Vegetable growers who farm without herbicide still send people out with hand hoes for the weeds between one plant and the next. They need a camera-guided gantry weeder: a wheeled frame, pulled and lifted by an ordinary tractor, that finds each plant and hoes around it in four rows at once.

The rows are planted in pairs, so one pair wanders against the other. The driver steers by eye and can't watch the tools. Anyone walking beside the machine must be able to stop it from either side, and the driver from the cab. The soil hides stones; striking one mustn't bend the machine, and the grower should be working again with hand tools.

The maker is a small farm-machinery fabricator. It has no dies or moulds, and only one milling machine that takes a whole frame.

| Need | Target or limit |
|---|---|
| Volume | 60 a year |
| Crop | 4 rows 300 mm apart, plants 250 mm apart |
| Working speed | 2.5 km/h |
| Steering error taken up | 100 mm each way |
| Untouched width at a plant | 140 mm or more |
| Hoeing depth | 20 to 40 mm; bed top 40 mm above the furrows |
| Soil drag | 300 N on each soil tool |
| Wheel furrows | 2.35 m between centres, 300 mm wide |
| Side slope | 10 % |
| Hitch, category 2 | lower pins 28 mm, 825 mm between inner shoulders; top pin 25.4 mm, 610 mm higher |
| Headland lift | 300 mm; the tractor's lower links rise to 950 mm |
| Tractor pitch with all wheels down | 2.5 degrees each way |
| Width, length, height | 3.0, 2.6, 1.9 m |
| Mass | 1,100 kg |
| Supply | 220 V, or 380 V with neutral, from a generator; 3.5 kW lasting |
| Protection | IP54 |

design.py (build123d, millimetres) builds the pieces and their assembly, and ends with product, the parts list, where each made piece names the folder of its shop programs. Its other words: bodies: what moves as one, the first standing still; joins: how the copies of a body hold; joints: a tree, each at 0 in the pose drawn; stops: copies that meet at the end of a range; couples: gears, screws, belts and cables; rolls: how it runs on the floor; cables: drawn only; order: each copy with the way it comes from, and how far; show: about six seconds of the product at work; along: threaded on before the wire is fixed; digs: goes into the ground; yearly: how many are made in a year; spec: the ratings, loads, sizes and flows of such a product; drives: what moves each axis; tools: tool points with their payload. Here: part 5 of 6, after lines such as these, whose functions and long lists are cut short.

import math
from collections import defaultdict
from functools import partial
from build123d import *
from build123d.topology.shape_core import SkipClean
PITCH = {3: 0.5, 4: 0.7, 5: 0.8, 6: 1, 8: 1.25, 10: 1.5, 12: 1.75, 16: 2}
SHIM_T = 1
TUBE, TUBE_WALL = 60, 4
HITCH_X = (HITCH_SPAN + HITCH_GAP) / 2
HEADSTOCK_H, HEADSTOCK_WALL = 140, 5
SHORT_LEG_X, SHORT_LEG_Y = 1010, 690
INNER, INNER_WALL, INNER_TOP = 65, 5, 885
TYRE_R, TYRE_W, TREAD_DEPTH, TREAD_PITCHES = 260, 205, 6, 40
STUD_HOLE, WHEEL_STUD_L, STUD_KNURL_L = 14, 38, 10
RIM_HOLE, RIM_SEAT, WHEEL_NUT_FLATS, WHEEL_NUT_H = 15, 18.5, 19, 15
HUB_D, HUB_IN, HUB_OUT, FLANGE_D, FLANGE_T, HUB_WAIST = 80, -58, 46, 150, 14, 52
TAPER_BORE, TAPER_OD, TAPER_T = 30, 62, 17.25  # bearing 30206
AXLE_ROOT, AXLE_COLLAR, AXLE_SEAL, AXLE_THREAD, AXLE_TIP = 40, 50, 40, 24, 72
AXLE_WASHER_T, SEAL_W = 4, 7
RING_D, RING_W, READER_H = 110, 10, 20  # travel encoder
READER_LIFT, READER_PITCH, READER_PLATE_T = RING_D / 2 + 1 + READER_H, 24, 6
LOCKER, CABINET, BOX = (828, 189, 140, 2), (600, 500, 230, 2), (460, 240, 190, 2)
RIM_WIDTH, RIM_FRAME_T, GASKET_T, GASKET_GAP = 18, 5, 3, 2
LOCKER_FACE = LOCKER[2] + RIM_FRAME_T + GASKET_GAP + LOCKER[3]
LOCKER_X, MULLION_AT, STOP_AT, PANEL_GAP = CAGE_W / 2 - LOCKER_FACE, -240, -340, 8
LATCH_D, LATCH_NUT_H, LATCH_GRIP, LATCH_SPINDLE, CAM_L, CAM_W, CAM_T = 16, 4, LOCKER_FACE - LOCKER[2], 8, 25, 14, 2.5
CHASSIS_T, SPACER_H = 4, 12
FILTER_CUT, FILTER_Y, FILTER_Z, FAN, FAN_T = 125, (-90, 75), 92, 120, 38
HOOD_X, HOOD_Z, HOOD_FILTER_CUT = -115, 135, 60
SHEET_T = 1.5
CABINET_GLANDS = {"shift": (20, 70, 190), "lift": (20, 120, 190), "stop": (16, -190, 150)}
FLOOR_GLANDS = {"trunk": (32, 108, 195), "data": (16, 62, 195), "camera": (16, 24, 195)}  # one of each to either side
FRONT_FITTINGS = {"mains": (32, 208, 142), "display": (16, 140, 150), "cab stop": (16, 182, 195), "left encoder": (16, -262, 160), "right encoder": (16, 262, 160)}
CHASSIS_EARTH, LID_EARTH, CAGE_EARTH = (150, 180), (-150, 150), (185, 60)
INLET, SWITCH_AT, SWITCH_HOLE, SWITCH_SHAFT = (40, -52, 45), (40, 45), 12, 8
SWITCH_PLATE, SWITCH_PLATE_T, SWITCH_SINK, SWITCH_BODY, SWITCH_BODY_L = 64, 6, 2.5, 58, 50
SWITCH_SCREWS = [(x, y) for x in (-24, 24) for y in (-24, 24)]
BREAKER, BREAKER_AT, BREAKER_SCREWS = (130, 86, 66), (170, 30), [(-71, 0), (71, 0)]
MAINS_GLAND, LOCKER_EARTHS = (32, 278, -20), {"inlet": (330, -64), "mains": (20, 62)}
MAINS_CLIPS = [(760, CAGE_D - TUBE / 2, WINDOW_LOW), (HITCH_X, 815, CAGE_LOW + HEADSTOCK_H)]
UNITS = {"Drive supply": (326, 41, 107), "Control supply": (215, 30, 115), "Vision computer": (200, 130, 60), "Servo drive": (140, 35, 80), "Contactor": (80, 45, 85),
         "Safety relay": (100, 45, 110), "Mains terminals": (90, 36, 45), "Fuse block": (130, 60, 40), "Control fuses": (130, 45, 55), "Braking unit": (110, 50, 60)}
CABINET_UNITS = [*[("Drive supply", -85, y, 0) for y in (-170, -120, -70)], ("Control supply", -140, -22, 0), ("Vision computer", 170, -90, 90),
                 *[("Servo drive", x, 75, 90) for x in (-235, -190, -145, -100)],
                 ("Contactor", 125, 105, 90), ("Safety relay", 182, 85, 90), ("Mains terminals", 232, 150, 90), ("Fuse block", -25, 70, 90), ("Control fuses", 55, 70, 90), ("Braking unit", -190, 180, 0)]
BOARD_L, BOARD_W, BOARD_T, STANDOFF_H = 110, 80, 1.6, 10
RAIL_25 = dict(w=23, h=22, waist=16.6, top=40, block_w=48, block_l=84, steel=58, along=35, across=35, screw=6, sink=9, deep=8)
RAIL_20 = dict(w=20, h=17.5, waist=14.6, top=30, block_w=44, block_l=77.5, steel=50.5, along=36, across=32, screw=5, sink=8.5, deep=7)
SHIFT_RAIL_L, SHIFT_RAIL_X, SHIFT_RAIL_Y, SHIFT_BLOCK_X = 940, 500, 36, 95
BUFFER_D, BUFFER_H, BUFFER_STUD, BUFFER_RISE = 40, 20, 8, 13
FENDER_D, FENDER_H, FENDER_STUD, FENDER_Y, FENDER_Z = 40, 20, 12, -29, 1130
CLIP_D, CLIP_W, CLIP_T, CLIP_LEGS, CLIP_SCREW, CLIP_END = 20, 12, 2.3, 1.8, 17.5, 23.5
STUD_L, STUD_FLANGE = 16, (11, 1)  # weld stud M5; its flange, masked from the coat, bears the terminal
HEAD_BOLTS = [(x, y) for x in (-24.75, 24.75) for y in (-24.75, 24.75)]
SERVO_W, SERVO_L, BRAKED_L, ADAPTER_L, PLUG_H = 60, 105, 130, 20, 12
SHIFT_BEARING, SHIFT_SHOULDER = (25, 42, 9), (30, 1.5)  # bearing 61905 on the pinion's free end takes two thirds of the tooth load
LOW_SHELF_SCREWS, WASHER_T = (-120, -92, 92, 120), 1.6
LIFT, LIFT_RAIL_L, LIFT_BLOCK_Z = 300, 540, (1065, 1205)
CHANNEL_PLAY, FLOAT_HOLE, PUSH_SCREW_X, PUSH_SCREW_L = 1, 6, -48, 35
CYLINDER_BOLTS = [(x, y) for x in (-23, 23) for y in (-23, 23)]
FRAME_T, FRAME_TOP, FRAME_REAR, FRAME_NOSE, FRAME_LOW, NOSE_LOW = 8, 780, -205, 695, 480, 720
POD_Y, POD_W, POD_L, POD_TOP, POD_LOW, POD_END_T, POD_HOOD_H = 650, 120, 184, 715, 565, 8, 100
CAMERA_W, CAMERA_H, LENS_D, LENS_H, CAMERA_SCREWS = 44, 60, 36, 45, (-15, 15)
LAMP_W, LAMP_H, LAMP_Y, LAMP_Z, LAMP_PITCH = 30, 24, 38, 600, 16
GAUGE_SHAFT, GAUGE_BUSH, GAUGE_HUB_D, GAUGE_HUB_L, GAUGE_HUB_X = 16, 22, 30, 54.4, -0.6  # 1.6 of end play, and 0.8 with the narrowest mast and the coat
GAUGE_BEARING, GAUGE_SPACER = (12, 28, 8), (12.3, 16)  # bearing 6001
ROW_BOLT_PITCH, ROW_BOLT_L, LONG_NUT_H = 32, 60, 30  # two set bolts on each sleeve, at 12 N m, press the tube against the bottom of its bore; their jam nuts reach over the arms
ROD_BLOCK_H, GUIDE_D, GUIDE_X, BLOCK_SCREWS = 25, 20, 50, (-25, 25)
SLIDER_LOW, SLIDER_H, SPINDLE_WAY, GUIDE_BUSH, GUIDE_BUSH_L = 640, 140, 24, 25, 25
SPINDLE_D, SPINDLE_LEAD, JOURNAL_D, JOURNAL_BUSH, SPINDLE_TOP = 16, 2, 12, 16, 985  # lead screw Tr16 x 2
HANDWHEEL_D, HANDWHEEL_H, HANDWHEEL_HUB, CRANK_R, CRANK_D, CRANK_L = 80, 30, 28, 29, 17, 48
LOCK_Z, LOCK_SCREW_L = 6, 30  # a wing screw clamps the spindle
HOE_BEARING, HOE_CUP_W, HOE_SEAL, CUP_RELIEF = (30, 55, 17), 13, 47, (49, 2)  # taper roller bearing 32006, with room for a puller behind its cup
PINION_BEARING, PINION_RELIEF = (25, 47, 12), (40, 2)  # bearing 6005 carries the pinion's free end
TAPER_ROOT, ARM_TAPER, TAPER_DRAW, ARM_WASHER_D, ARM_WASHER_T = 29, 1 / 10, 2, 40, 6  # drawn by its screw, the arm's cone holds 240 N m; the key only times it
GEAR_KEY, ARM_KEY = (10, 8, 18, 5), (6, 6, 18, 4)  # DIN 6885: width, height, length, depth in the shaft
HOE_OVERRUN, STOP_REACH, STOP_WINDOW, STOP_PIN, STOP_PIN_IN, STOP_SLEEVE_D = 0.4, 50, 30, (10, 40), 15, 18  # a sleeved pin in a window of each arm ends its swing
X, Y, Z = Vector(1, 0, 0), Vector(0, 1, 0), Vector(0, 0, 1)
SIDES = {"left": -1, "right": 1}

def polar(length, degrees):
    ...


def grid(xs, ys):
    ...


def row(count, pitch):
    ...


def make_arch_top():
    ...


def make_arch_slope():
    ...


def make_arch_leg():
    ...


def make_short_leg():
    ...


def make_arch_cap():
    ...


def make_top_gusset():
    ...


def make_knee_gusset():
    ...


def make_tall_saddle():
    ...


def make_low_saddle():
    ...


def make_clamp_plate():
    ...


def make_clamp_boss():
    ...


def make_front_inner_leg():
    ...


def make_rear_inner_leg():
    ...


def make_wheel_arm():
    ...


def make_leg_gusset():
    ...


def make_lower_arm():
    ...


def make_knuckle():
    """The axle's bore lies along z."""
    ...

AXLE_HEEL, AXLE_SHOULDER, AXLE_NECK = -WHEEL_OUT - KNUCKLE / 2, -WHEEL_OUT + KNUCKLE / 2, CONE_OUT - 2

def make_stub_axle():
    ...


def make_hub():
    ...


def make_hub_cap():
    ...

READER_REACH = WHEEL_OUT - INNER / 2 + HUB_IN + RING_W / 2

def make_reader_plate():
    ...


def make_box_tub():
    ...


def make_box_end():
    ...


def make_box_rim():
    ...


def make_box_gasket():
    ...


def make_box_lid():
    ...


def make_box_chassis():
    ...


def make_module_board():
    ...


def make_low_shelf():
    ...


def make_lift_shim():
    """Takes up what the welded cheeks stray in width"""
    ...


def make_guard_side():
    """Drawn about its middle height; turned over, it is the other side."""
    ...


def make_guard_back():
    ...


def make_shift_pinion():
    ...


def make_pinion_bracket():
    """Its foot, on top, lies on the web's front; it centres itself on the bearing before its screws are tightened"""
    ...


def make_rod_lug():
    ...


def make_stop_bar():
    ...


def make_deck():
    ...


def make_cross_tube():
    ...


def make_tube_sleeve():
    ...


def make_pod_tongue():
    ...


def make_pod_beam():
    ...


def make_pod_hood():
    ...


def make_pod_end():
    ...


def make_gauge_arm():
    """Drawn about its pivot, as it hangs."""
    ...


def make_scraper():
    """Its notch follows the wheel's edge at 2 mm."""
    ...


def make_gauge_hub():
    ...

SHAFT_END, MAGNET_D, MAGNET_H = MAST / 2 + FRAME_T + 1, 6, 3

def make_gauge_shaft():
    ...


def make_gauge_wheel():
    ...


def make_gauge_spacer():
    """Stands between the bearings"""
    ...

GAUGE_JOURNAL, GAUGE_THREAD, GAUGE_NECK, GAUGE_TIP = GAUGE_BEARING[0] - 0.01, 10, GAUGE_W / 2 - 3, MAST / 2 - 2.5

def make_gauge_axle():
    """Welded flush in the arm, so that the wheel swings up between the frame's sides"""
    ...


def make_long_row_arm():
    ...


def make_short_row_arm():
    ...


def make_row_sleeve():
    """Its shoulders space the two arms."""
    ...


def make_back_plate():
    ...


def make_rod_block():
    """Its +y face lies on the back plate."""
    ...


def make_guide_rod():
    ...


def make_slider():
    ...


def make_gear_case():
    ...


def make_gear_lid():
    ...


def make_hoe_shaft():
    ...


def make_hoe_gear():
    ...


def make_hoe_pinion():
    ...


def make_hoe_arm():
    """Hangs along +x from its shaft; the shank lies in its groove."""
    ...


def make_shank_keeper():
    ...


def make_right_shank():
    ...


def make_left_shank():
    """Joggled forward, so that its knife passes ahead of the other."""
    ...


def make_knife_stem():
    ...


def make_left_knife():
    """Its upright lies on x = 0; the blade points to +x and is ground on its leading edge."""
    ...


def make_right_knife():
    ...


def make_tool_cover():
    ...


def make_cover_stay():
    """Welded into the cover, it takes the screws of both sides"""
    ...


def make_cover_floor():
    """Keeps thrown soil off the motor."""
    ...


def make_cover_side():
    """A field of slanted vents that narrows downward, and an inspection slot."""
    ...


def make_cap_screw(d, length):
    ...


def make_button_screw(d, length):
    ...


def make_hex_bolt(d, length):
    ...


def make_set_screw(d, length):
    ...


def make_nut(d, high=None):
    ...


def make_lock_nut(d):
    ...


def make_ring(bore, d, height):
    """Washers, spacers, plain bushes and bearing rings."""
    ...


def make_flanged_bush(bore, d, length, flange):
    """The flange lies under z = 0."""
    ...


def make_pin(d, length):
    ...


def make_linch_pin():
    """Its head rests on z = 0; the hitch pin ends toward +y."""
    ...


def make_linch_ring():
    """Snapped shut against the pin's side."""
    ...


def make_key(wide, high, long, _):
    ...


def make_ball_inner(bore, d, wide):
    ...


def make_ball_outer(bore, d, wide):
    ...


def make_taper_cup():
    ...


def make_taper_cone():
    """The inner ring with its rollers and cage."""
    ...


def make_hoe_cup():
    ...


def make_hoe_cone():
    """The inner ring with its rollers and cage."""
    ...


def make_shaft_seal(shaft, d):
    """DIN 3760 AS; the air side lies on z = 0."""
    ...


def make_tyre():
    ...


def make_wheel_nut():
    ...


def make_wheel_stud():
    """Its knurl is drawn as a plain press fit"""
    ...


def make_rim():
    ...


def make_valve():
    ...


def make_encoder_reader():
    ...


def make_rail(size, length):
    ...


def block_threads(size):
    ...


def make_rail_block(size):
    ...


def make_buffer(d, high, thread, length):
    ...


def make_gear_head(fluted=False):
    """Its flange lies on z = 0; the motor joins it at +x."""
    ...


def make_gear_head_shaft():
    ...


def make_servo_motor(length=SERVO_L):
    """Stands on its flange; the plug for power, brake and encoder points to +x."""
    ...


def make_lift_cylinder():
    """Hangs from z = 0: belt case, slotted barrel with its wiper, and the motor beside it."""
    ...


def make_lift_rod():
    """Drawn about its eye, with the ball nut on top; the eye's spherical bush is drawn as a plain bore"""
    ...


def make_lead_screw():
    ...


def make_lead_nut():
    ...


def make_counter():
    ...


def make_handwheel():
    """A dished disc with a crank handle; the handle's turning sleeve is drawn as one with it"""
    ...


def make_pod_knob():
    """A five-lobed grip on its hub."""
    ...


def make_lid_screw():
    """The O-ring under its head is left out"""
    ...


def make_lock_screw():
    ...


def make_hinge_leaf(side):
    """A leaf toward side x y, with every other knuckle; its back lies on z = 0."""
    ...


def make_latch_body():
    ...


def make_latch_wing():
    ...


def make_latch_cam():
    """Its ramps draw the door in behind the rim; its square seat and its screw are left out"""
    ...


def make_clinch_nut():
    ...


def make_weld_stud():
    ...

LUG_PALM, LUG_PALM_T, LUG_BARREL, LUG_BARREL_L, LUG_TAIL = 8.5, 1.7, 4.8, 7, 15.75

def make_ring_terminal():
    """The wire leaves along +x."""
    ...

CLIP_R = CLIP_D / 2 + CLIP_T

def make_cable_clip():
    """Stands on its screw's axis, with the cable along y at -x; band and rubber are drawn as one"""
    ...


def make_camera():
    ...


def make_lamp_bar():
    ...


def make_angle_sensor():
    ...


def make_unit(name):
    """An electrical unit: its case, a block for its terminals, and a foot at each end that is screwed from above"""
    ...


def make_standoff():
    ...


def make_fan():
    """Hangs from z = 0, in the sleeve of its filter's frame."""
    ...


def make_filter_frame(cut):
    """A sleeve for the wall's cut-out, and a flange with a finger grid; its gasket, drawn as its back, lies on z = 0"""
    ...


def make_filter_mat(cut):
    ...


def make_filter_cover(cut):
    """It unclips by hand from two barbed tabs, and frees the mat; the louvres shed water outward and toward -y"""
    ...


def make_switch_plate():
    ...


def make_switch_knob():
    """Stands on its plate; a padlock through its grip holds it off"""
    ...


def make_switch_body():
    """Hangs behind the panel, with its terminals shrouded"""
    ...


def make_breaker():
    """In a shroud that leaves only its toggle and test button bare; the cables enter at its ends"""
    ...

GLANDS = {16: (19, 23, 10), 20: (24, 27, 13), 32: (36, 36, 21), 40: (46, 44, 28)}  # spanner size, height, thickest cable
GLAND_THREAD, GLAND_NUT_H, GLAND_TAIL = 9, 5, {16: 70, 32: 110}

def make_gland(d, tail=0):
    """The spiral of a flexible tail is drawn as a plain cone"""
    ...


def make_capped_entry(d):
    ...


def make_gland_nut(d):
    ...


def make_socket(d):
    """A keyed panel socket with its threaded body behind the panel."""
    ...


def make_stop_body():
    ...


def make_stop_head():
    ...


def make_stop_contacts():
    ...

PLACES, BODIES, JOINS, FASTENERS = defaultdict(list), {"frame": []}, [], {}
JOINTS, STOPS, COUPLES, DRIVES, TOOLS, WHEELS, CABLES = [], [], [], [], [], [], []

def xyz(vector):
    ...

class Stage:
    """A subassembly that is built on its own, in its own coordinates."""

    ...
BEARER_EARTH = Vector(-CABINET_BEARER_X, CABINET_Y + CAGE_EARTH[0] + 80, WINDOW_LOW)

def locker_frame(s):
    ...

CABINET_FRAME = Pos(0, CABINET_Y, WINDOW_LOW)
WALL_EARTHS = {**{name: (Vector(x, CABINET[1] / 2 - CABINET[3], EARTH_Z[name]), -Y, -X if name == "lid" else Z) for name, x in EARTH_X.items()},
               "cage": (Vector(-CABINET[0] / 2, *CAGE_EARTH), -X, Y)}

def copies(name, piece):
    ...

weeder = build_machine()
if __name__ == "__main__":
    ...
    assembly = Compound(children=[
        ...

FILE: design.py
        *copies("Stop bar", make_stop_bar()),  # Stop bar
        *copies("Deck", make_deck()),  # Deck
        *copies("Rod lug", make_rod_lug()),  # Rod lug
        *copies("Tube sleeve", make_tube_sleeve()),  # Tube sleeve
        *copies("Cross tube", make_cross_tube()),  # Cross tube
        *copies("Gauge arm", make_gauge_arm()),  # Gauge arm
        *copies("Gauge hub", make_gauge_hub()),  # Gauge hub
        *copies("Scraper", make_scraper()),  # Scraper
        *copies("Gauge wheel", make_gauge_wheel()),  # Gauge wheel
        *copies("Gauge spacer", make_gauge_spacer()),  # Gauge spacer
        *copies("Gauge axle", make_gauge_axle()),  # Gauge axle
        *copies("Gauge shaft", make_gauge_shaft()),  # Gauge shaft
        *copies("Pod beam", make_pod_beam()),  # Pod beam
        *copies("Pod hood", make_pod_hood()),  # Pod hood
        *copies("Pod tongue", make_pod_tongue()),  # Pod tongue
        *copies("Pod end", make_pod_end()),  # Pod end
        *copies("Box tub", make_box_tub()),  # Box tub
        *copies("Box end", make_box_end()),  # Box end
        *copies("Box rim", make_box_rim()),  # Box rim
        *copies("Box chassis", make_box_chassis()),  # Box chassis
        *copies("Module board", make_module_board()),  # Module board
        *copies("Box gasket", make_box_gasket()),  # Box gasket
        *copies("Box lid", make_box_lid()),  # Box lid
        *copies("Long row arm", make_long_row_arm()),  # Long row arm
        *copies("Row sleeve", make_row_sleeve()),  # Row sleeve
        *copies("Back plate", make_back_plate()),  # Back plate
        *copies("Slider", make_slider()),  # Slider
        *copies("Guide rod", make_guide_rod()),  # Guide rod
        *copies("Rod block", make_rod_block()),  # Rod block
        *copies("Gear case", make_gear_case()),  # Gear case
        *copies("Gear lid", make_gear_lid()),  # Gear lid
        *copies("Hoe shaft", make_hoe_shaft()),  # Hoe shaft
        *copies("Hoe gear", make_hoe_gear()),  # Hoe gear
        *copies("Hoe pinion", make_hoe_pinion()),  # Hoe pinion
        *copies("Hoe arm", make_hoe_arm()),  # Hoe arm
        *copies("Shank keeper", make_shank_keeper()),  # Shank keeper
        *copies("Left shank", make_left_shank()),  # Left shank
        *copies("Knife stem", make_knife_stem()),  # Knife stem
        *copies("Left knife", make_left_knife()),  # Left knife
        *copies("Right shank", make_right_shank()),  # Right shank
        *copies("Right knife", make_right_knife()),  # Right knife
        *copies("Tool cover", make_tool_cover()),  # Tool cover
        *copies("Cover side", make_cover_side()),  # Cover side
        *copies("Cover stay", make_cover_stay()),  # Cover stay
        *copies("Cover floor", make_cover_floor()),  # Cover floor
        *copies("Short row arm", make_short_row_arm()),  # Short row arm
        *copies("Lift shim", make_lift_shim()),  # Lift shim
        *copies("Guard back", make_guard_back()),  # Guard back
        *copies("Guard side", make_guard_side()),  # Guard side
        *copies("Shift pinion", make_shift_pinion()),  # Shift pinion
        *copies("Pinion bracket", make_pinion_bracket()),  # Pinion bracket
        *copies("Low shelf", make_low_shelf()),  # Low shelf
        *copies("Clamp plate", make_clamp_plate()),  # Clamp plate
        *copies("Short leg", make_short_leg()),  # Short leg
        *copies("Clamp boss", make_clamp_boss()),  # Clamp boss
        *copies("Arch top", make_arch_top()),  # Arch top
        *copies("Arch slope", make_arch_slope()),  # Arch slope
        *copies("Arch leg", make_arch_leg()),  # Arch leg
        *copies("Arch cap", make_arch_cap()),  # Arch cap
        *copies("Top gusset", make_top_gusset()),  # Top gusset
        *copies("Knee gusset", make_knee_gusset()),  # Knee gusset
        *copies("Tall saddle", make_tall_saddle()),  # Tall saddle
        *copies("Low saddle", make_low_saddle()),  # Low saddle
        *copies("Knuckle", make_knuckle()),  # Knuckle
        *copies("Stub axle", make_stub_axle()),  # Stub axle
        *copies("Lower arm", make_lower_arm()),  # Lower arm
        *copies("Front inner leg", make_front_inner_leg()),  # Front inner leg
        *copies("Hub", make_hub()),  # Hub
        *copies("Hub cap", make_hub_cap()),  # Hub cap
        *copies("Wheel arm", make_wheel_arm()),  # Wheel arm
        *copies("Rear inner leg", make_rear_inner_leg()),  # Rear inner leg
        *copies("Leg gusset", make_leg_gusset()),  # Leg gusset
        *copies("Reader plate", make_reader_plate()),  # Reader plate
        *copies("Weld stud", make_weld_stud()),  # Weld stud
        *copies("Gland M16", make_gland(16)),  # Gland M16
        *copies("Gland nut M16", make_gland_nut(16)),  # Gland nut M16
        *copies("Stop button body", make_stop_body()),  # Stop button body
        *copies("Stop button head", make_stop_head()),  # Stop button head
        *copies("Stop button nut", make_ring(22, 29, 6)),  # Stop button nut
        *copies("Stop button contacts", make_stop_contacts()),  # Stop button contacts
        *copies("Lid screw", make_lid_screw()),  # Lid screw
        *copies("Frame leaf", make_hinge_leaf(1)),  # Frame leaf
        *copies("Door leaf", make_hinge_leaf(-1)),  # Door leaf
        *copies("Latch body", make_latch_body()),  # Latch body
        *copies("Latch wing", make_latch_wing()),  # Latch wing
        *copies("Latch nut", make_ring(LATCH_D, 21, LATCH_NUT_H)),  # Latch nut
        *copies("Latch cam", make_latch_cam()),  # Latch cam
        *copies("Ring terminal", make_ring_terminal()),  # Ring terminal
        *copies("Clinch nut", make_clinch_nut()),  # Clinch nut
        *copies("Gland M32", make_gland(32)),  # Gland M32
        *copies("Gland nut M32", make_gland_nut(32)),  # Gland nut M32
        *copies("Gland nut M40", make_gland_nut(40)),  # Gland nut M40
        *copies("Gland M20", make_gland(20)),  # Gland M20
        *copies("Gland nut M20", make_gland_nut(20)),  # Gland nut M20
        *copies("Mains inlet", make_socket(INLET[0])),  # Mains inlet
        *copies("Main switch plate", make_switch_plate()),  # Main switch plate
        *copies("Main switch knob", make_switch_knob()),  # Main switch knob
        *copies("Main switch body", make_switch_body()),  # Main switch body
        *copies("Display socket", make_socket(16)),  # Display socket
        *copies("Cab stop socket", make_socket(16)),  # Cab stop socket
        *copies("Flex gland M16", make_gland(16, GLAND_TAIL[16])),  # Flex gland M16
        *copies("Flex gland M32", make_gland(32, GLAND_TAIL[32])),  # Flex gland M32
        *copies("Drain plug", make_capped_entry(16)),  # Drain plug
        *copies("Fan", make_fan()),  # Fan
        *copies("Inlet filter frame", make_filter_frame(FILTER_CUT)),  # Inlet filter frame
        *copies("Inlet filter mat", make_filter_mat(FILTER_CUT)),  # Inlet filter mat
        *copies("Inlet filter cover", make_filter_cover(FILTER_CUT)),  # Inlet filter cover
        *copies("Outlet filter frame", make_filter_frame(FILTER_CUT)),  # Outlet filter frame
        *copies("Outlet filter mat", make_filter_mat(FILTER_CUT)),  # Outlet filter mat
        *copies("Outlet filter cover", make_filter_cover(FILTER_CUT)),  # Outlet filter cover
        *copies("Hood filter frame", make_filter_frame(HOOD_FILTER_CUT)),  # Hood filter frame
        *copies("Hood filter mat", make_filter_mat(HOOD_FILTER_CUT)),  # Hood filter mat
        *copies("Hood filter cover", make_filter_cover(HOOD_FILTER_CUT)),  # Hood filter cover
        *copies("Spacer M8", make_ring(8.4, 16, SPACER_H)),  # Spacer M8
        *copies("Drive supply", make_unit("Drive supply")),  # Drive supply
        *copies("Control supply", make_unit("Control supply")),  # Control supply
        *copies("Vision computer", make_unit("Vision computer")),  # Vision computer
        *copies("Servo drive", make_unit("Servo drive")),  # Servo drive
        *copies("Contactor", make_unit("Contactor")),  # Contactor
        *copies("Safety relay", make_unit("Safety relay")),  # Safety relay
        *copies("Breaker", make_breaker()),  # Breaker
        *copies("Mains terminals", make_unit("Mains terminals")),  # Mains terminals
        *copies("Fuse block", make_unit("Fuse block")),  # Fuse block
        *copies("Control fuses", make_unit("Control fuses")),  # Control fuses
        *copies("Braking unit", make_unit("Braking unit")),  # Braking unit
        *copies("Cable clip", make_cable_clip()),  # Cable clip
        *copies("Linch pin", make_linch_pin()),  # Linch pin
        *copies("Linch ring", make_linch_ring()),  # Linch ring
        *copies("Shift rail", make_rail(RAIL_25, SHIFT_RAIL_L)),  # Shift rail
        *copies("Shift block", make_rail_block(RAIL_25)),  # Shift block
        *copies("Buffer", make_buffer(BUFFER_D, BUFFER_H, 8, BUFFER_STUD)),  # Buffer
        *copies("Module buffer", make_buffer(FENDER_D, FENDER_H, 8, FENDER_STUD)),  # Module buffer
        *copies("Lift rail", make_rail(RAIL_20, LIFT_RAIL_L)),  # Lift rail
        *copies("Lift block", make_rail_block(RAIL_20)),  # Lift block
        *copies("Gauge bush", make_flanged_bush(GAUGE_SHAFT, GAUGE_BUSH, FRAME_T, 28)),  # Gauge bush
        *copies("Gauge bearing outer", make_ball_outer(*GAUGE_BEARING)),  # Gauge bearing outer
        *copies("Gauge bearing inner", make_ball_inner(*GAUGE_BEARING)),  # Gauge bearing inner
        *copies("Sensor magnet", make_pin(MAGNET_D, MAGNET_H)),  # Sensor magnet
        *copies("Angle sensor", make_angle_sensor()),  # Angle sensor
        *copies("Camera", make_camera()),  # Camera
        *copies("Lamp bar", make_lamp_bar()),  # Lamp bar
        *copies("Pod knob", make_pod_knob()),  # Pod knob
        *copies("Spacer M6", make_ring(6.4, 12, SPACER_H)),  # Spacer M6
        *copies("Standoff", make_standoff()),  # Standoff
        *copies("Yellow gland M20", make_gland(20)),  # Yellow gland M20
        *copies("Capped entry", make_capped_entry(16)),  # Capped entry
        *copies("Guide bush", make_ring(GUIDE_D + 0.04, GUIDE_BUSH, GUIDE_BUSH_L)),  # Guide bush
        *copies("Lead nut", make_lead_nut()),  # Lead nut
        *copies("Lead screw", make_lead_screw()),  # Lead screw
        *copies("Spindle bush", make_flanged_bush(JOURNAL_D, JOURNAL_BUSH, 12, 22)),  # Spindle bush
        *copies("Depth counter", make_counter()),  # Depth counter
        *copies("Handwheel", make_handwheel()),  # Handwheel
        *copies("Lock screw", make_lock_screw()),  # Lock screw
        *copies("Dowel", make_pin(5, 20)),  # Dowel
        *copies("Gear key", make_key(*GEAR_KEY)),  # Gear key
        *copies("Hoe bearing outer", make_hoe_cup()),  # Hoe bearing outer
        *copies("Hoe bearing inner", make_hoe_cone()),  # Hoe bearing inner
        *copies("Hoe seal", make_shaft_seal(HOE_BEARING[0], HOE_SEAL)),  # Hoe seal
        *copies("Bearing shim", make_ring(45, HOE_BEARING[1] - 0.2, SHIM_T)),  # Bearing shim
        *copies("Pinion bearing outer", make_ball_outer(*PINION_BEARING)),  # Pinion bearing outer
        *copies("Pinion bearing inner", make_ball_inner(*PINION_BEARING)),  # Pinion bearing inner
        *copies("Stop pin", make_pin(*STOP_PIN)),  # Stop pin
        *copies("Stop sleeve", make_ring(STOP_PIN[0] - 0.2, STOP_SLEEVE_D, STOP_PIN[1] - STOP_PIN_IN)),  # Stop sleeve
        *copies("Shear bolt", make_hex_bolt(4, 25)),  # Shear bolt
        *copies("Hoe gear head", make_gear_head(fluted=True)),  # Hoe gear head
        *copies("Hoe motor", make_servo_motor()),  # Hoe motor
        *copies("Hoe output shaft", make_gear_head_shaft()),  # Hoe output shaft
        *copies("Arm key", make_key(*ARM_KEY)),  # Arm key
        *copies("Arm washer", make_ring(10.5, ARM_WASHER_D, ARM_WASHER_T)),  # Arm washer
        *copies("Lift cylinder", make_lift_cylinder()),  # Lift cylinder
        *copies("Lift rod", make_lift_rod()),  # Lift rod
        *copies("Shift gear head", make_gear_head()),  # Shift gear head
        *copies("Shift motor", make_servo_motor(BRAKED_L)),  # Shift motor
        *copies("Shift output shaft", make_gear_head_shaft()),  # Shift output shaft
        *copies("Shift bearing outer", make_ball_outer(*SHIFT_BEARING)),  # Shift bearing outer
        *copies("Shift bearing inner", make_ball_inner(*SHIFT_BEARING)),  # Shift bearing inner
        *copies("Washer", make_ring(8.4, 16, WASHER_T)),  # Washer
        *copies("Taper bearing cup", make_taper_cup()),  # Taper bearing cup
        *copies("Taper bearing cone", make_taper_cone()),  # Taper bearing cone
        *copies("Hub seal", make_shaft_seal(AXLE_SEAL, TAPER_OD)),  # Hub seal
        *copies("Axle washer", make_ring(25, 44, AXLE_WASHER_T)),  # Axle washer
        *copies("Axle nut", make_nut(AXLE_THREAD)),  # Axle nut
        *copies("Rim", make_rim()),  # Rim
        *copies("Tyre", make_tyre()),  # Tyre
        *copies("Valve", make_valve()),  # Valve
        *copies("Wheel stud", make_wheel_stud()),  # Wheel stud
        *copies("Wheel nut", make_wheel_nut()),  # Wheel nut
        *copies("Encoder reader", make_encoder_reader()),  # Encoder reader
        *copies("Encoder ring", make_ring(HUB_D + 0.1, RING_D, RING_W)),  # Encoder ring
        *copies("Button screw M3x6", make_button_screw(3, 6)),  # Button screw M3x6
        *copies("Button screw M4x6", make_button_screw(4, 6)),  # Button screw M4x6
        *copies("Button screw M4x8", make_button_screw(4, 8)),  # Button screw M4x8
        *copies("Button screw M4x12", make_button_screw(4, 12)),  # Button screw M4x12
        *copies("Button screw M5x8", make_button_screw(5, 8)),  # Button screw M5x8
        *copies("Button screw M5x10", make_button_screw(5, 10)),  # Button screw M5x10
        *copies("Button screw M5x12", make_button_screw(5, 12)),  # Button screw M5x12
        *copies("Cap screw M3x6", make_cap_screw(3, 6)),  # Cap screw M3x6
        *copies("Cap screw M3x8", make_cap_screw(3, 8)),  # Cap screw M3x8
        *copies("Cap screw M4x6", make_cap_screw(4, 6)),  # Cap screw M4x6
        *copies("Cap screw M4x12", make_cap_screw(4, 12)),  # Cap screw M4x12
        *copies("Cap screw M4x14", make_cap_screw(4, 14)),  # Cap screw M4x14
        *copies("Cap screw M4x40", make_cap_screw(4, 40)),  # Cap screw M4x40
        *copies("Cap screw M5x10", make_cap_screw(5, 10)),  # Cap screw M5x10
        *copies("Cap screw M5x14", make_cap_screw(5, 14)),  # Cap screw M5x14
        *copies("Cap screw M5x16", make_cap_screw(5, 16)),  # Cap screw M5x16
        *copies("Cap screw M5x18", make_cap_screw(5, 18)),  # Cap screw M5x18
        *copies("Cap screw M5x20", make_cap_screw(5, 20)),  # Cap screw M5x20
        *copies("Cap screw M6x16", make_cap_screw(6, 16)),  # Cap screw M6x16
        *copies("Cap screw M6x20", make_cap_screw(6, 20)),  # Cap screw M6x20
        *copies("Cap screw M6x25", make_cap_screw(6, 25)),  # Cap screw M6x25
        *copies("Cap screw M6x30", make_cap_screw(6, 30)),  # Cap screw M6x30
        *copies("Cap screw M6x40", make_cap_screw(6, 40)),  # Cap screw M6x40
        *copies("Cap screw M8x25", make_cap_screw(8, 25)),  # Cap screw M8x25
        *copies("Cap screw M8x30", make_cap_screw(8, 30)),  # Cap screw M8x30
        *copies("Cap screw M8x35", make_cap_screw(8, 35)),  # Cap screw M8x35
        *copies("Cap screw M8x45", make_cap_screw(8, 45)),  # Cap screw M8x45
        *copies("Cap screw M8x50", make_cap_screw(8, 50)),  # Cap screw M8x50
        *copies("Cap screw M10x25", make_cap_screw(10, 25)),  # Cap screw M10x25
        *copies("Hex bolt M8x25", make_hex_bolt(8, 25)),  # Hex bolt M8x25
        *copies("Hex bolt M8x30", make_hex_bolt(8, 30)),  # Hex bolt M8x30
        *copies("Hex bolt M10x25", make_hex_bolt(10, 25)),  # Hex bolt M10x25
        *copies("Hex bolt M10x60", make_hex_bolt(10, ROW_BOLT_L)),  # Hex bolt M10x60
        *copies("Hex bolt M10x90", make_hex_bolt(10, 90)),  # Hex bolt M10x90
        *copies("Hex bolt M12x35", make_hex_bolt(12, 35)),  # Hex bolt M12x35
        *copies("Hex bolt M16x65", make_hex_bolt(16, 65)),  # Hex bolt M16x65
        *copies("Hex bolt M16x100", make_hex_bolt(16, 100)),  # Hex bolt M16x100
        *copies("Hex bolt M16x110", make_hex_bolt(16, 110)),  # Hex bolt M16x110
        *copies("Lock nut M4", make_lock_nut(4)),  # Lock nut M4
        *copies("Lock nut M5", make_lock_nut(5)),  # Lock nut M5
        *copies("Lock nut M8", make_lock_nut(8)),  # Lock nut M8
        *copies("Lock nut M10", make_lock_nut(10)),  # Lock nut M10
        *copies("Lock nut M16", make_lock_nut(16)),  # Lock nut M16
        *copies("Nut M8", make_nut(8)),  # Nut M8
        *copies("Nut M10", make_nut(10)),  # Nut M10
        *copies("Nut M12", make_nut(12)),  # Nut M12
        *copies("Long nut M10", make_nut(10, LONG_NUT_H)),  # Long nut M10
        *copies("Set screw M5x6", make_set_screw(5, 6)),  # Set screw M5x6
        *copies("Set screw M6x6", make_set_screw(6, 6)),  # Set screw M6x6
        *copies("Set screw M6x12", make_set_screw(6, 12)),  # Set screw M6x12
        *copies("Set screw M8x35", make_set_screw(8, PUSH_SCREW_L)),  # Set screw M8x35
    ])

# ================================================================ the product
BLUE, BLACK = "#3d5a6c paint", "#1d2126 paint"
CARRIAGE_BLUE = "#2c4052 paint"
MADE = [
    ("structural steel S355", BLUE, ["Long tube", "Top rear tube", "Side tube", "Left hinge tube", "Right hinge tube", "Rear post", "Front post", "Window post", "Leg bearer", "Cabinet bearer", "Lower hitch plate", "Top link plate",
                                     "Hitch bearer", "Hitch beam", "Hitch upright", "Hitch strut", "Hitch tie",
                                     "Arch top", "Arch slope", "Arch leg", "Short leg", "Front inner leg", "Rear inner leg", "Wheel arm", "Lower arm", "Knuckle", "Stub axle", "Clamp plate"]),
    ("mild steel S235", BLUE, ["Post cap", "Bearer cap", "Corner gusset", "Track", "Track end", "Rail pad", "Stop lug", "Tapped lug", "Cable tray", "Arch cap", "Top gusset", "Knee gusset", "Tall saddle", "Low saddle",
                               "Leg gusset", "Cover stay", "Clamp boss", "Reader plate", "Locker rim", "Door stiffener", "Cabinet rim"]),
    ("steel DC01", BLUE, ["Locker tub", "Locker end", "Switch locker tub", "Switch locker end", "Locker door", "Stop panel", "Cabinet tub", "Cabinet end", "Cabinet lid",
                          "Fan hood", "Hood end", "Hood tab", "Tool cover", "Cover side", "Cover floor"]),
    ("mild steel S235", CARRIAGE_BLUE, ["Carriage web", "Carriage side", "Top shelf", "Low shelf", "Cheek", "Right cheek", "Buffer bar", "Carriage rib", "Bridge", "Lift head", "Head gusset",
                                        "Frame side", "Stop bar", "Deck", "Tube sleeve", "Long row arm", "Short row arm", "Row sleeve", "Back plate", "Gauge arm", "Scraper", "Gauge hub", "Gauge axle"]),
    ("steel DC01", CARRIAGE_BLUE, ["Guard side", "Guard back", "Pod hood"]),
    ("structural steel S355", BLACK, ["Mast", "Rod lug", "Hub", "Knife stem", "Shank keeper"]),
    ("mild steel S235", BLACK, ["Rack bar"]),
    ("steel C45", "blackened steel", ["Rack"]),
    ("alloy steel 42CrMo4", "zinc steel", ["Lower hitch pin", "Top link pin"]),
    ("alloy steel 42CrMo4", "blackened steel", ["Shift pinion", "Hoe shaft"]),
    ("case-hardening steel 16MnCr5", "blackened steel", ["Hoe pinion", "Hoe gear"]),  # flanks of 60 HRC last at 1400 MPa; the peak torque gives 1090
    ("wear steel 450 HB", BLACK, ["Left shank", "Right shank", "Left knife", "Right knife"]),
    ("hardened shaft steel", "chrome", ["Guide rod"]),
    ("stainless steel 304", "stainless steel", ["Box tub", "Box end", "Box rim", "Box lid", "Cross tube", "Gauge shaft", "Gauge spacer", "Rack shim", "Lift shim", "Stop plate"]),
    ("galvanised steel DX51D", "zinc steel", ["Cabinet chassis", "Box chassis"]),
    ("aluminium 6061-T6", "aluminium", ["Hub cap", "Pod tongue", "Pod beam", "Rod block"]),
    ("aluminium 7075-T6", "aluminium", ["Hoe arm"]),
    ("aluminium 6061-T6", "black aluminium", ["Slider", "Gear case", "Gear lid", "Pinion bracket"]),
    ("aluminium 6061-T6", CARRIAGE_BLUE, ["Pod end"]),
    ("acetal (POM)", "white plastic", ["Gauge wheel"]),
    ("foam", "black rubber", ["Locker gasket", "Cabinet gasket", "Box gasket"]),  # closed-cell EPDM
    ("FR4", "green plastic", ["Module board"]),
]


def threads(d, spots, start, end, male=False, pitch=None):
    return [{"male": male, "d": d, "pitch": pitch or PITCH[d], "from": [x, y, start], "to": [x, y, end]} for x, y in spots]


def stud(d, length, pitch=None):
    return threads(d, [(0, 0)], 0, -length, True, pitch)


def bought(name, material, finish, grams, tapped=None):
    return {"bought": name, "material": material, "finish": finish, "grams": grams, **({"threads": tapped} if tapped else {})}


def gearmotor(use, ratio, braked=False, tapped=None):
    name = f"servo gearmotor 48 V 400 W, 1.27 N m, 3000 rpm, {'spring brake, ' * braked}absolute encoder, right-angle planetary gearbox {ratio}:1, IP65"
    return {f"{use} gear head": bought(name, "aluminium", "dark grey paint", 1300, tapped), f"{use} motor": bought(name, "aluminium", "black paint", 1800 if braked else 1300),
            f"{use} output shaft": bought(name, "steel", "steel", 100)}


WHEEL = "trailer wheel 215/50-12 on a 7J x 12 spoked steel rim, 5 x 114.3, 450 kg"
CYLINDER_NAME = "electric cylinder 48 V 400 W, ball screw 16 x 5, stroke 300, 2250 N, fold-back servo motor with spring brake and absolute encoder, IP65"
SHIFT_GUIDE, LIFT_GUIDE = "linear guide size 25, 940 long, two wiped blocks", "linear guide size 20, 540 long, two wiped blocks"
LEAD_SCREW, STOP_BUTTON = "trapezoidal lead screw Tr16 x 2 with machined ends and flanged bronze nut", "latching mushroom emergency stop for a 22 mm hole, two NC contacts, IP65"
TAPER, TRAVEL_ENCODER = "taper roller bearing 30206, 30 x 62 x 17.25", "magnetic ring encoder 24 V, ring 80 x 110, sealed reader"
HOE_TAPER, LINCH_PIN = "taper roller bearing 32006, 30 x 55 x 17", "linch pin 11 x 45 with its spring ring, DIN 11023"
THIN_BEARING = "sealed ball bearing 61905-2RS, 25 x 42 x 9, 7 kN"
HINGE, LATCH = "friction piano hinge 50 x 1.2, 600 long, 4 N m, steel, one leaf drilled every 60", "quarter-turn wing latch for a 16 mm hole, cam 25, grip 9, with end stops and a friction seal, IP65"
FILTERS = {"Inlet filter": ("filter fan 24 V 7 W for a 125 mm cut-out, 60 m3/h, 45 with its outlet filter, G3 mat, clip-on louvre, IP54", (75, 6, 120)),
           "Outlet filter": ("outlet filter for a 125 mm cut-out, G3 mat, clip-on louvre, IP54", (75, 6, 120)),
           "Hood filter": ("outlet filter for a 60 mm cut-out, G3 mat, clip-on louvre, IP54", (30, 2, 55))}
MAIN_SWITCH = "lockable main switch, 4 poles, 400 V 32 A, red on yellow, two detents 90 degrees apart, four-hole front fixing, IP65"
UNIT_NAMES = {"Drive supply": ("enclosed power supply 180 to 264 V AC to 48 V DC, 3000 W, 62 A, 94 % efficient, with built-in fans, current sharing and inrush limit", "aluminium", 3200),
              "Control supply": ("enclosed power supply 88 to 264 V AC to 24 V DC, 320 W", "aluminium", 900),
              "Vision computer": ("fanless vision computer 24 V 70 W, two powered GMSL2 coax camera ports, CAN, RS-485, two counter inputs, screen link", "black paint", 1900),
              "Servo drive": ("servo drive 48 V, 12 A rated, 36 A peak, CAN, two-channel safe torque off, brake output with a feed of its own", "black plastic", 450),
              "Contactor": ("safety contactor, 3 poles, 400 V 25 A, mirror contact, 24 V coil", "grey plastic", 400),
              "Safety relay": ("two-channel safety relay 24 V, four safety contacts of 6 A, monitored manual reset", "yellow plastic", 350),
              "Mains terminals": ("covered terminal block for three phases, neutral and earth, 400 V 41 A", "grey plastic", 120),
              "Fuse block": ("covered fuse block 58 V DC 200 A with a minus bar, 4 x 25 A and 2 x 40 A", "black plastic", 250),
              "Control fuses": ("covered fuse block 24 V DC with a minus bar and a signal distributor, 1 x 6.3 A, 2 x 4 A, 4 x 2 A and 2 x 1 A", "grey plastic", 250),
              "Braking unit": ("shunt regulator 48 V with its resistor, 100 W lasting, 1500 W peak", "aluminium", 450)}
GLAND_KINDS = [("Gland", 16, "black"), ("Gland", 20, "black"), ("Gland", 32, "black"), ("Yellow gland", 20, "yellow")]
LID_THREAD = threads(5, [(0, 0)], -GASKET_GAP - BOX[3], -10, True)
BOUGHT = {
    "Tyre": bought(WHEEL, "rubber", "#2b2b2e rubber", 8500), "Rim": bought(WHEEL, "mild steel", "#e4ebee paint", 6000), "Valve": bought(WHEEL, "rubber", "black rubber", 10),
    "Wheel stud": bought("knurled press-in wheel stud M12 x 1.5 x 38, class 10.9", "steel", "zinc steel", 48, threads(12, [(0, 0)], -STUD_KNURL_L, -WHEEL_STUD_L, True, 1.5)),
    "Wheel nut": bought("wheel nut M12 x 1.5 with a 60 degree cone, 19 across flats", "steel", "zinc steel", 24, threads(12, [(0, 0)], -2.5, WHEEL_NUT_H, pitch=1.5)),
    "Taper bearing cup": bought(TAPER, "bearing steel", "ground steel", 76), "Taper bearing cone": bought(TAPER, "bearing steel", "ground steel", 154),
    "Hub seal": bought("rotary shaft seal 40 x 62 x 7, type AS, nbr", "rubber", "black rubber", 27), "Hoe seal": bought("rotary shaft seal 30 x 47 x 7, type AS, nbr", "rubber", "black rubber", 16),
    "Axle washer": bought("hardened axle washer 25 x 44 x 4", "steel", "zinc steel", 32), "Axle nut": {"bought": "ISO4035 M24x1.5"},
    "Linch pin": bought(LINCH_PIN, "mild steel", "zinc steel", 44.2), "Linch ring": bought(LINCH_PIN, "spring steel", "zinc steel", 14.6),
    "Encoder ring": bought(TRAVEL_ENCODER, "steel", "black plastic", 330), "Encoder reader": bought(TRAVEL_ENCODER, "zinc", "black plastic", 50, threads(4, grid([0], row(2, READER_PITCH)), 0, -9)),
    "Shift rail": bought(SHIFT_GUIDE, "bearing steel", "ground steel", 3020), "Shift block": bought(SHIFT_GUIDE, "bearing steel", "ground steel", 510, threads(6, block_threads(RAIL_25), 40, 32)),
    "Lift rail": bought(LIFT_GUIDE, "bearing steel", "blackened steel", 1190), "Lift block": bought(LIFT_GUIDE, "bearing steel", "ground steel", 300, threads(5, block_threads(RAIL_20), 30, 23)),
    "Buffer": bought("rubber bump stop 40 x 20 with an M8 x 8 stud, 2000 N at 5 mm", "steel and rubber", "black rubber", 49, stud(8, BUFFER_STUD)),
    "Module buffer": bought("rubber bump stop 40 x 20 with an M8 x 12 stud, 2000 N at 5 mm", "steel and rubber", "black rubber", 50, stud(8, FENDER_STUD)),
    **gearmotor("Shift", 32, braked=True, tapped=threads(5, HEAD_BOLTS, 0, -12)), **gearmotor("Hoe", 32),
    "Lift cylinder": bought(CYLINDER_NAME, "aluminium", "aluminium", 6400, threads(8, CYLINDER_BOLTS, 0, -18)), "Lift rod": bought(CYLINDER_NAME, "steel", "chrome", 1500),
    "Lead screw": bought(LEAD_SCREW, "stainless steel", "stainless steel", 540), "Lead nut": bought(LEAD_SCREW, "bronze", "bronze", 190),
    "Guide bush": bought("sintered bronze bush 20 x 25 x 25", "sintered bronze", "bronze", 30), "Spindle bush": bought("flanged bronze bush 12 x 16 x 12", "sintered bronze", "bronze", 10),
    "Gauge bush": bought("flanged bronze bush 16 x 22 x 8", "sintered bronze", "bronze", 16),
    "Depth counter": bought("mechanical position counter for a 12 mm spindle, 2 mm a turn", "PA6", "#f0581e plastic", 70),
    "Handwheel": bought("disc handwheel 80 with a crank handle, bore 12, with set screw thread", "aluminium", "black plastic", 190,
                        [{"male": False, "d": 5, "pitch": 0.8, "from": [HANDWHEEL_HUB / 2, 0, 8], "to": [6, 0, 8]}]),
    "Hoe bearing outer": bought(HOE_TAPER, "bearing steel", "ground steel", 56), "Hoe bearing inner": bought(HOE_TAPER, "bearing steel", "ground steel", 114),
    "Bearing shim": bought("shim rings 45 x 55, DIN 988, chosen for a light preload", "steel", "steel", 6),
    # the ball bearings are of the sealed kind, 2RS
    "Pinion bearing outer": {"bought": "BEARING 6005"}, "Pinion bearing inner": {"bought": "BEARING 6005"}, "Gauge bearing outer": {"bought": "BEARING 6001"}, "Gauge bearing inner": {"bought": "BEARING 6001"},
    "Shift bearing outer": bought(THIN_BEARING, "bearing steel", "ground steel", 29), "Shift bearing inner": bought(THIN_BEARING, "bearing steel", "ground steel", 14),
    "Gear key": bought("parallel key DIN6885 A 10 x 8 x 18", "steel C45", "steel", 10), "Arm key": bought("parallel key DIN6885 A 6 x 6 x 18", "steel C45", "steel", 5),
    "Arm washer": bought("hardened shaft end washer 10.5 x 40 x 6", "steel", "zinc steel", 55), "Dowel": {"bought": "ISO2338 5x20"},
    "Stop pin": bought("hardened dowel pin 10 m6 x 40, steel, ISO 8734", "hardened steel, 60 HRC", "ground steel", 24.7),
    "Stop sleeve": bought("polyurethane buffer sleeve 10 x 18 x 25, 90 Shore A", "rubber", "black rubber", 5),
    "Shear bolt": bought("hexagon bolt M4 x 25, class 4.8", "mild steel", "zinc steel", 3, stud(4, 25)),
    "Long nut M10": bought("hexagon coupling nut M10 x 30, 16 across flats", "steel", "zinc steel", 35, threads(10, [(0, 0)], 0, LONG_NUT_H)),
    "Sensor magnet": {"bought": "MAGNET 6x3"},  # magnetised across its diameter
    "Washer": {"bought": "ISO7089 M8"}, "Clinch nut": {"bought": "CLINCH M4"}, "Angle sensor": bought("sealed magnetic angle sensor 5 V", "PA6", "black plastic", 40),
    "Camera": bought("sealed global-shutter colour camera with a 90 degree lens, 24 V 4 W", "aluminium", "black paint", 320, threads(4, grid(CAMERA_SCREWS, [0]), 0, -8)),

    "Lamp bar": bought("sealed LED bar light 24 V 12 W", "aluminium", "black paint", 230,
                       [{"male": False, "d": 5, "pitch": 0.8, "from": [s * POD_L / 2, y, 0], "to": [s * (POD_L / 2 - 14), y, 0]} for s in (-1, 1) for y in row(2, LAMP_PITCH)]),
    "Pod knob": bought("lobed clamping knob 63 with an M10 x 30 stud", "steel and PA6", "#e8b414 plastic", 90, stud(10, 30)),
    "Lid screw": bought("sealing shoulder screw M5 x 6, shoulder 6.5 x 4, button head", "stainless steel", "stainless steel", 3, LID_THREAD),
    "Frame leaf": bought(HINGE, "mild steel", BLUE, 200), "Door leaf": bought(HINGE, "mild steel", BLUE, 165),
    "Latch body": bought(LATCH, "zinc", "chrome", 15, stud(LATCH_D, LATCH_GRIP - 0.1, 1)), "Latch wing": bought(LATCH, "zinc", "black paint", 30), "Latch cam": bought(LATCH, "steel", "zinc steel", 7),
    "Latch nut": bought(LATCH, "steel", "zinc steel", 4, threads(LATCH_D, [(0, 0)], 0, LATCH_NUT_H, pitch=1)),
    "Lock screw": bought("wing screw M5 x 30, DIN 316, brass", "brass", "brass", 11, stud(5, LOCK_SCREW_L)),
    "Weld stud": bought("large-flange weld stud M5 x 16, flange 11, steel 4.8, copper plated", "mild steel S235", "copper plated steel", 3, threads(5, [(0, 0)], STUD_FLANGE[1], STUD_L, True)),
    "Ring terminal": bought("bare earth ring terminal 4 mm2, M5", "copper, tinned", "tin", 2),
    "Cable clip": bought("rubber-lined steel cable clamp, bore 20, 12 wide, long legs for M5", "zinc steel", "zinc steel", 10),
    **{piece: bought(name, "aluminium" if finish in ("aluminium", "black paint") else "PC-ABS V0", finish, grams) for piece, (name, finish, grams) in UNIT_NAMES.items()},
    **{f"{kind} {part}": bought(name, "foam" if part == "mat" else "ABS V0", "dark grey plastic" if part == "mat" else "black plastic", mass)
       for kind, (name, grams) in FILTERS.items() for part, mass in zip(("frame", "mat", "cover"), grams)},
    "Drain plug": bought("labyrinth drain plug M16 x 1.5, IP66", "PA6", "black plastic", 8, stud(16, GLAND_THREAD, 1.5)),
    **{f"Flex gland M{d}": bought(f"nylon cable gland M{d} x 1.5 with a spiral bend guard, IP68", "PA6", "black plastic", 1.5 * d, stud(d, GLAND_THREAD, 1.5)) for d in GLAND_TAIL},
    "Fan": bought(FILTERS["Inlet filter"][0], "PBT", "black plastic", 260),
    "Main switch plate": bought(MAIN_SWITCH, "PA6 V0", "yellow plastic", 25), "Main switch knob": bought(MAIN_SWITCH, "PA6 V0", "red plastic", 20),
    "Main switch body": bought(MAIN_SWITCH, "PA6 V0", "grey plastic", 190, threads(4, SWITCH_SCREWS, 0, -12)),
    "Breaker": bought("shrouded circuit breaker with a 30 mA residual current trip, 4 protected poles, 400 V 25 A, curve C", "PC-ABS V0", "light grey plastic", 620),
    "Spacer M8": bought("spacer sleeve 8.4 x 16 x 12", "steel", "zinc steel", 14), "Spacer M6": bought("spacer sleeve 6.4 x 12 x 12", "steel", "zinc steel", 8),
    "Standoff": bought("hexagon standoff M3 x 10, female-female, brass", "brass", "brass", 2, threads(3, [(0, 0)], 0, STANDOFF_H)),
    **{f"{kind} M{d}": bought(f"{colour} nylon cable gland M{d} x 1.5, IP68", "PA6", f"{colour} plastic", d, stud(d, GLAND_THREAD, 1.5)) for kind, d, colour in GLAND_KINDS},
    **{f"Gland nut M{d}": bought(f"gland lock nut M{d} x 1.5", "PA6", "black plastic", 3, threads(d, [(0, 0)], 0, GLAND_NUT_H, pitch=1.5)) for d in GLANDS},
    "Capped entry": bought("red nylon cable entry M16 x 1.5 with a closed cap, IP68", "PA6", "red plastic", 8, stud(16, GLAND_THREAD, 1.5)),
    "Mains inlet": bought("keyed panel inlet, 5 poles, 400 V 32 A, IP67", "zinc", "black plastic", 130, stud(INLET[0], GLAND_THREAD, 1.5)),
    "Display socket": bought("keyed panel socket, 8 poles, shielded, for the cab's touch screen", "brass", "nickel", 20, stud(16, GLAND_THREAD, 1.5)),
    "Cab stop socket": bought("keyed panel socket, 6 poles, for the cab's two stop channels and reset", "brass", "nickel", 20, stud(16, GLAND_THREAD, 1.5)),
    "Stop button body": bought(STOP_BUTTON, "PA6", "light grey plastic", 14, stud(22, 13, 1.5)), "Stop button head": bought(STOP_BUTTON, "PA6", "red plastic", 14),
    "Stop button nut": bought(STOP_BUTTON, "PA6", "grey plastic", 4, threads(22, [(0, 0)], 0, 6, pitch=1.5)), "Stop button contacts": bought(STOP_BUTTON, "PA6", "grey plastic", 28),
}
PIECES = {**{name: {"folder": name.lower().replace(" ", "_"), "material": material, "finish": finish} for material, finish, names in MADE for name in names},
          **BOUGHT, **{name: {"bought": standard} for name, standard in FASTENERS.items()}}
PIECES["Stub axle"]["threads"] = threads(AXLE_THREAD, [(0, 0)], AXLE_TIP, AXLE_NECK, True, 1.5)
PIECES["Gauge axle"]["threads"] = threads(GAUGE_THREAD, [(0, 0)], GAUGE_TIP, GAUGE_NECK, True)


# 380 V with neutral from the tractor's generator: 32 A inlet -> lockable main switch -> 25 A breaker, all in the right locker -> 5 x 4 mm2 rubber cable -> the cabinet's mains terminals
#   -> control supply, and mains terminals -> contactor -> one drive supply on each phase.
# On 220 V the plug bridges the phases, and the neutral carries it all: 22 A at the motors' rating, 38 A for the moment of their peak. Switch and breaker open the neutral too, and the breaker trips on it.
# Earth: the inlet's core has a stud of its own in the locker, and the cable's core one at each end; wires from further studs in the cabinet bond the chassis with all supplies, the lid and the cage.
# 48 V, 3 x 62 = 186 A from the drive supplies (16 mm2 each) to the fuse block and the braking unit: 25 A to each of the cabinet's four servo drives (4 mm2), 40 A to each trunk (6 mm2) for the two in a module box.
# The motors take 11 A each at their rating, 88 A in all; the computer holds their lasting total to 60 A. The drives limit the peaks to 18.5 A (four hoes, two shifts) and 24.5 A (two lifts): 160 A in all, 37 A in a trunk.
# 24 V, 13 A from the control supply to the control fuses, 10 A in all: computer with cameras, screen and encoders 3.7 A (fuse 6.3 A), four brakes 1.6 A (4 A), logic of four drives 0.8 A (4 A),
#   each data cable 1.3 A (2 A, cores of 0.5 mm2), safety relay and contactor coil 0.4 A (2 A), each channel of safe torque off 0.15 A (1 A), two fans 0.6 A (2 A).
# 5 V, 50 mA from each module board's regulator: its controller, bus chip and gauge sensor.
# Shift and lift motors with their encoders and brakes: one 10 mm hybrid cable each from its drive in the cabinet.
# Hoe motors with their encoders: a hybrid cable in a 20 mm conduit from its drive in the module box.
# Each camera: one unbroken 50 ohm coax from the computer, for video, trigger and power; it only passes through the module box.
# Lamp bars and gauge sensor: plugs of the module board. The data cable brings 24 V, both channels of safe torque off, CAN and RS-485 from the terminals of the control fuses.
# Both travel encoders: the computer's counter inputs.
# Both stop buttons and the cab's, whose bought box with the reset plugs into a socket of its own and is not drawn, lie in series on the safety relay's two channels. Its four contacts open:
#   1 and 2, the two channels of safe torque off of all eight drives; 3, the feed of the four spring brakes, which close whatever the 48 V does; 4, the contactor's coil.
#   The contactor's mirror contact lies in the reset line, so a welded contactor bars the next start.
# A cable's cores, its plugs and its ties are drawn as one line
def run(stage, *stops):
    """Points of a cable on one body, as (x, y, z) or (x, y, z, heading)."""
    return [(stage.body, Vector(stage.point(*stop[:3])), Vector(stage.way(stop[3])) if stop[3:] else None) for stop in stops]


def lay(d, stops, finish="black rubber"):
    """Where a point has no heading, the cable follows its neighbours."""
    legs = [(b[1] - a[1]).normalized() for a, b in zip(stops, stops[1:])]
    headings = [before + after for before, after in zip(legs[:1] + legs, legs + legs[-1:])]
    CABLES.append({"d": d, "finish": finish, "through": [[body, xyz(point), xyz((given or free).normalized())] for (body, point, given), free in zip(stops, headings)]})


def gland_way(point, out, heading, length=38):
    """The two ends of a gland's bore, in the order in which the cable passes them."""
    return [(*(Vector(point) + out * k), heading) for k in (-12, length)[::round(out.dot(heading))]]


def terminal(unit, t, place, aside=0):
    """A place along a unit's terminal block, from -1 to 1."""
    name, x, y, turn = unit
    return Vector(x, y, t + SPACER_H + CHASSIS_T + UNITS[name][2]) + polar(0.3 * UNITS[name][0] * place, turn) + polar(aside, turn + 90)


def jumper(stage, d, start, end, level, colour):
    """A wire that rises from one terminal to a level and drops on another."""
    across = Vector(end.X - start.X, end.Y - start.Y).normalized()
    lead = across * min(40, (end - start).dot(across) / 2.1)
    tops = [(p.X, p.Y, level, across) for p in (start + lead, end - lead)]
    lay(d, run(stage, (*start, Z), *tops, (*end, -Z)), f"{colour} rubber")


EARTH_WIRE = "#9bbf1e rubber"


def lug_tail(foot, out, heading, lift=STUD_FLANGE[1]):
    return Vector(foot) + out * (lift + LUG_BARREL / 2) + heading * LUG_TAIL


def wire_switchgear():
    """Gives the mains cable's way from the breaker to its last clip."""
    locker, (length, _, _, t) = Stage("locker", locker_frame(1)), LOCKER
    pins, contacts = Vector(length / 2 - GLAND_THREAD, *INLET[1:]), Vector(length / 2 - t - SWITCH_BODY_L, *SWITCH_AT)
    load, line = (Vector(*BREAKER_AT, t + BREAKER[2] / 2) + X * u for u in row(2, BREAKER[0]))
    lay(10, run(locker, (*pins, -X), (362, -52, 45, -X), (324, -14, 45, Y), (*(contacts - Y * 16), X)), "orange rubber")
    lay(10, run(locker, (*(contacts + Y * 16), -X), (*line, -X)), "orange rubber")
    for name, end in (("inlet", pins - Z * 12), ("mains", load + (0, 28, -12))):
        lay(4, run(locker, (*lug_tail((*LOCKER_EARTHS[name], t), Z, X), X), (*end, X)), EARTH_WIRE)
    clipped = [(x + u, y - CLIP_SCREW, z + STUD_FLANGE[1] + CLIP_R, -X) for x, y, z in MAINS_CLIPS for u in row(2, -CLIP_W - 4)]
    return run(locker, (*load, -X), (50, -19, 59), (105, -68, 83, X), (200, -52, 84, X + Y * 0.2), *gland_way((*MAINS_GLAND[1:], 0), -Z, -Z)) + run(weeder, (950, 812, 1226), *clipped)


def earth_cabinet(cabinet, mains_earth):
    height, t = CABINET[2:]
    y, z = CAGE_EARTH
    ways = {"mains": [(262, 222, 128, -Y), (*mains_earth, -Z)],
            "chassis": [(197, 222, 88, -Y), (200, 192, 58, -Z), (*lug_tail((*CHASSIS_EARTH, t + SPACER_H + CHASSIS_T), Z, X, 0), -X)],
            "lid": [(-200, 225, 150, -X), (-260, 180, 190), (-215, 110, 222), (-175, 100, 230, X), (*lug_tail((*LID_EARTH, height + RIM_FRAME_T + GASKET_GAP), -Z, -Y), Y)],
            "cage": [(-316, y + 55, z, Y), (-320, y + 110, z - 2, Y), (-325, y + 140, z / 2, -Z), (*lug_tail(BEARER_EARTH - CABINET_FRAME.position, Z, Y), -Y)]}
    for name, (foot, out, heading) in WALL_EARTHS.items():
        lay(4, run(cabinet, (*lug_tail(foot, out, heading), heading), *ways[name]), EARTH_WIRE)


def wire_cabinet():
    cabinet, (length, width, _, t) = Stage("cabinet", CABINET_FRAME), CABINET
    units = [partial(terminal, unit, t) for unit in CABINET_UNITS]
    supplies, (control, computer, *drives, contactor, relay, incoming, fuses, branches, braking) = units[:3], units[3:]
    chained = lambda place, level, colour: [(4, a(place + k % 2 / 7), b(place + k % 2 / 7), level, colour) for k, (a, b) in enumerate(zip(drives, drives[1:]))]
    earth_cabinet(cabinet, incoming(1, -8))
    mains = [(8, incoming(1, 9), contactor(1), 122, "orange"), (6, incoming(-1, 9), control(1), 200, "orange"),
             *[(6, contactor(-1, 12 * k - 12), supply(1), 170 + 8 * k, "orange") for k, supply in enumerate(supplies)]]
    power = [*[(10, supply(0.8 - 0.15 * k), fuses(-0.95, 12 * k - 12), 180, "red") for k, supply in enumerate(supplies)], (6, fuses(1, 12), braking(0.4), 125, "red"),
             *[(6, fuses(k / 5 - 0.5, 12), drive(k / 6 - 1), 122, "red") for k, drive in enumerate(drives)]]
    controls = [(5, control(0.7), branches(-1, 10), 160, "blue"), (5, branches(-0.8, -10), computer(0.2, 10), 115, "blue"), (6, branches(-0.4, -10), relay(-0.6, 10), 160, "blue"),
                (5, branches(-0.4, 10), drives[3](-0.25), 140, "blue"), *chained(-0.1, 118, "blue")]
    # safe torque off with the brakes' feed, safe torque off for the modules, the contactor, and the relay's signal contact
    stop = [(6, relay(0.7, 10), drives[3](0.6), 210, "yellow"), *chained(0.45, 118, "yellow"), (5, relay(0, 10), branches(0.2, -10), 165, "yellow"),
            (4, relay(0.35, 10), contactor(0.3, -10), 152, "yellow"), (4, relay(-0.6, -10), computer(0.5, -10), 160, "yellow")]
    buses = [(5, computer(0.5, 10), branches(-0.6, -10), 125, "violet"), (4, branches(0, 10), drives[3](0.05), 148, "violet"), *chained(0.17, 118, "violet")]
    for wire in mains + power + controls + stop + buses:
        jumper(cabinet, *wire)
    for k, y in enumerate(FILTER_Y):
        for colour, aside in (("red", 0), ("black", 3)):
            lead, tap = Vector(length / 2 - FAN_T, y - FAN / 2 + 8 + aside, FILTER_Z + FAN / 2 - 8), branches(-1, -8 * k - aside)
            lay(2, run(cabinet, (*lead, -X), (100, (lead.Y + tap.Y) / 2 - 10, 128 + aside), (*tap, -Z)), f"{colour} rubber")
    back = lambda name: (FRONT_FITTINGS[name][1], width / 2 - GLAND_THREAD, FRONT_FITTINGS[name][2], -Y)
    _, x, z = FRONT_FITTINGS["mains"]
    lay(18, wire_switchgear() + run(cabinet, *gland_way((x, width / 2, z), Y, -Y), (*incoming(-0.3, -4), -Z)))
    lay(6, run(cabinet, back("display"), (160, 170, 142, -Y), (160, 0, 142, -Y), (*computer(0, 0), -Z)))
    lay(6, run(cabinet, back("cab stop"), (*relay(1, -5), -Z)), "yellow rubber")
    for side, s in SIDES.items():
        out, leg = X * s, Stage("leg", Pos(s * SHORT_LEG_X, SHORT_LEG_Y, 0))
        leave = lambda name: gland_way((s * length / 2, *CABINET_GLANDS[name][1:]), out, out)
        drop = lambda name: gland_way((s * FLOOR_GLANDS[name][1], FLOOR_GLANDS[name][2], 0), -Z, -Z, GLAND_TAIL[FLOOR_GLANDS[name][0]] + 2)
        over_bearer = lambda y: [(s * (HITCH_X + u), y, HEADSTOCK_H - TUBE + 5, out) for u in row(2, TUBE)]
        _, x, z = FRONT_FITTINGS[f"{side} encoder"]
        inside = [(215, 10, 150), (245, 110, 168, Y)] if s > 0 else [(172, 20, 215), (100, 160, 222, -X), (-90, 172, 160, -X), (-200, 172, 160, -X)]
        lay(6, run(cabinet, (*computer(1, -7 - 5 * s), Z), *inside, *gland_way((x, width / 2, z), Y, Y), *over_bearer(410)) +
            run(leg, (-s * 400, 160, 1150, out), (-s * 220, 190, 1140, out), (-s * 130, 120, 1050), (-s * 24, 42, 900, -Z), (-s * 24, 42, 420, -Z), (s * 30, 45, 330),
                (s * (INNER / 2 + READER_REACH - 11), 0, TYRE_R + READER_LIFT - 10, out)))
        locker = Stage("locker", locker_frame(s))
        start = [(*relay(-1, -5), Z), (200, 0, 180, -Y), (235, -135, 170, -Y)] if s > 0 else [(*relay(-1, 5), Z), (186, -20, 200, -Y), (90, -150, 208), (-200, -190, 165)]
        lay(6, run(cabinet, *start, *leave("stop"), *over_bearer(-230), (s * 600, -275, -8, out), (s * 880, -275, -8, out), (s * 990, -240, 50)) +
            run(locker, *gland_way((STOP_AT, 0, 0), -Z, Z), (STOP_AT, 0, LOCKER_FACE + SHEET_T - 47, Z)))
        over = lambda name, x: [(x, CABINET_GLANDS[name][1], 195, X)] * (s > 0)
        wire_module(side, s, {"trunk": run(cabinet, (*fuses(0.6, -s * 9.5), Z), (s * 58 - 12, 150, 125), (s * 108, 195, 58, -Z), *drop("trunk")),
                              "data": run(cabinet, (*branches(0.9, -s * 8), Z), (28 + s * 35, 160, 152), (s * 62, 195, 90, -Z), *drop("data")),
                              "camera": run(cabinet, (*computer(0.8 + s / 10, 10), Z), (88 + s * 4, 40, 146), (75 + s * 4, 150, 172), (s * 24, 195, 110, -Z), *drop("camera")),
                              "shift": run(cabinet, (*drives[1 + s](0.8), Z), *over("shift", -60), *leave("shift")),
                              "lift": run(cabinet, (*drives[2 + s](1), Z), *over("lift", -20), *leave("lift"))})


LOOP_X = 675
COIL_X, COIL_Z, COIL_R = -160, 895, 65  # the spare length of the right module's lamp cable
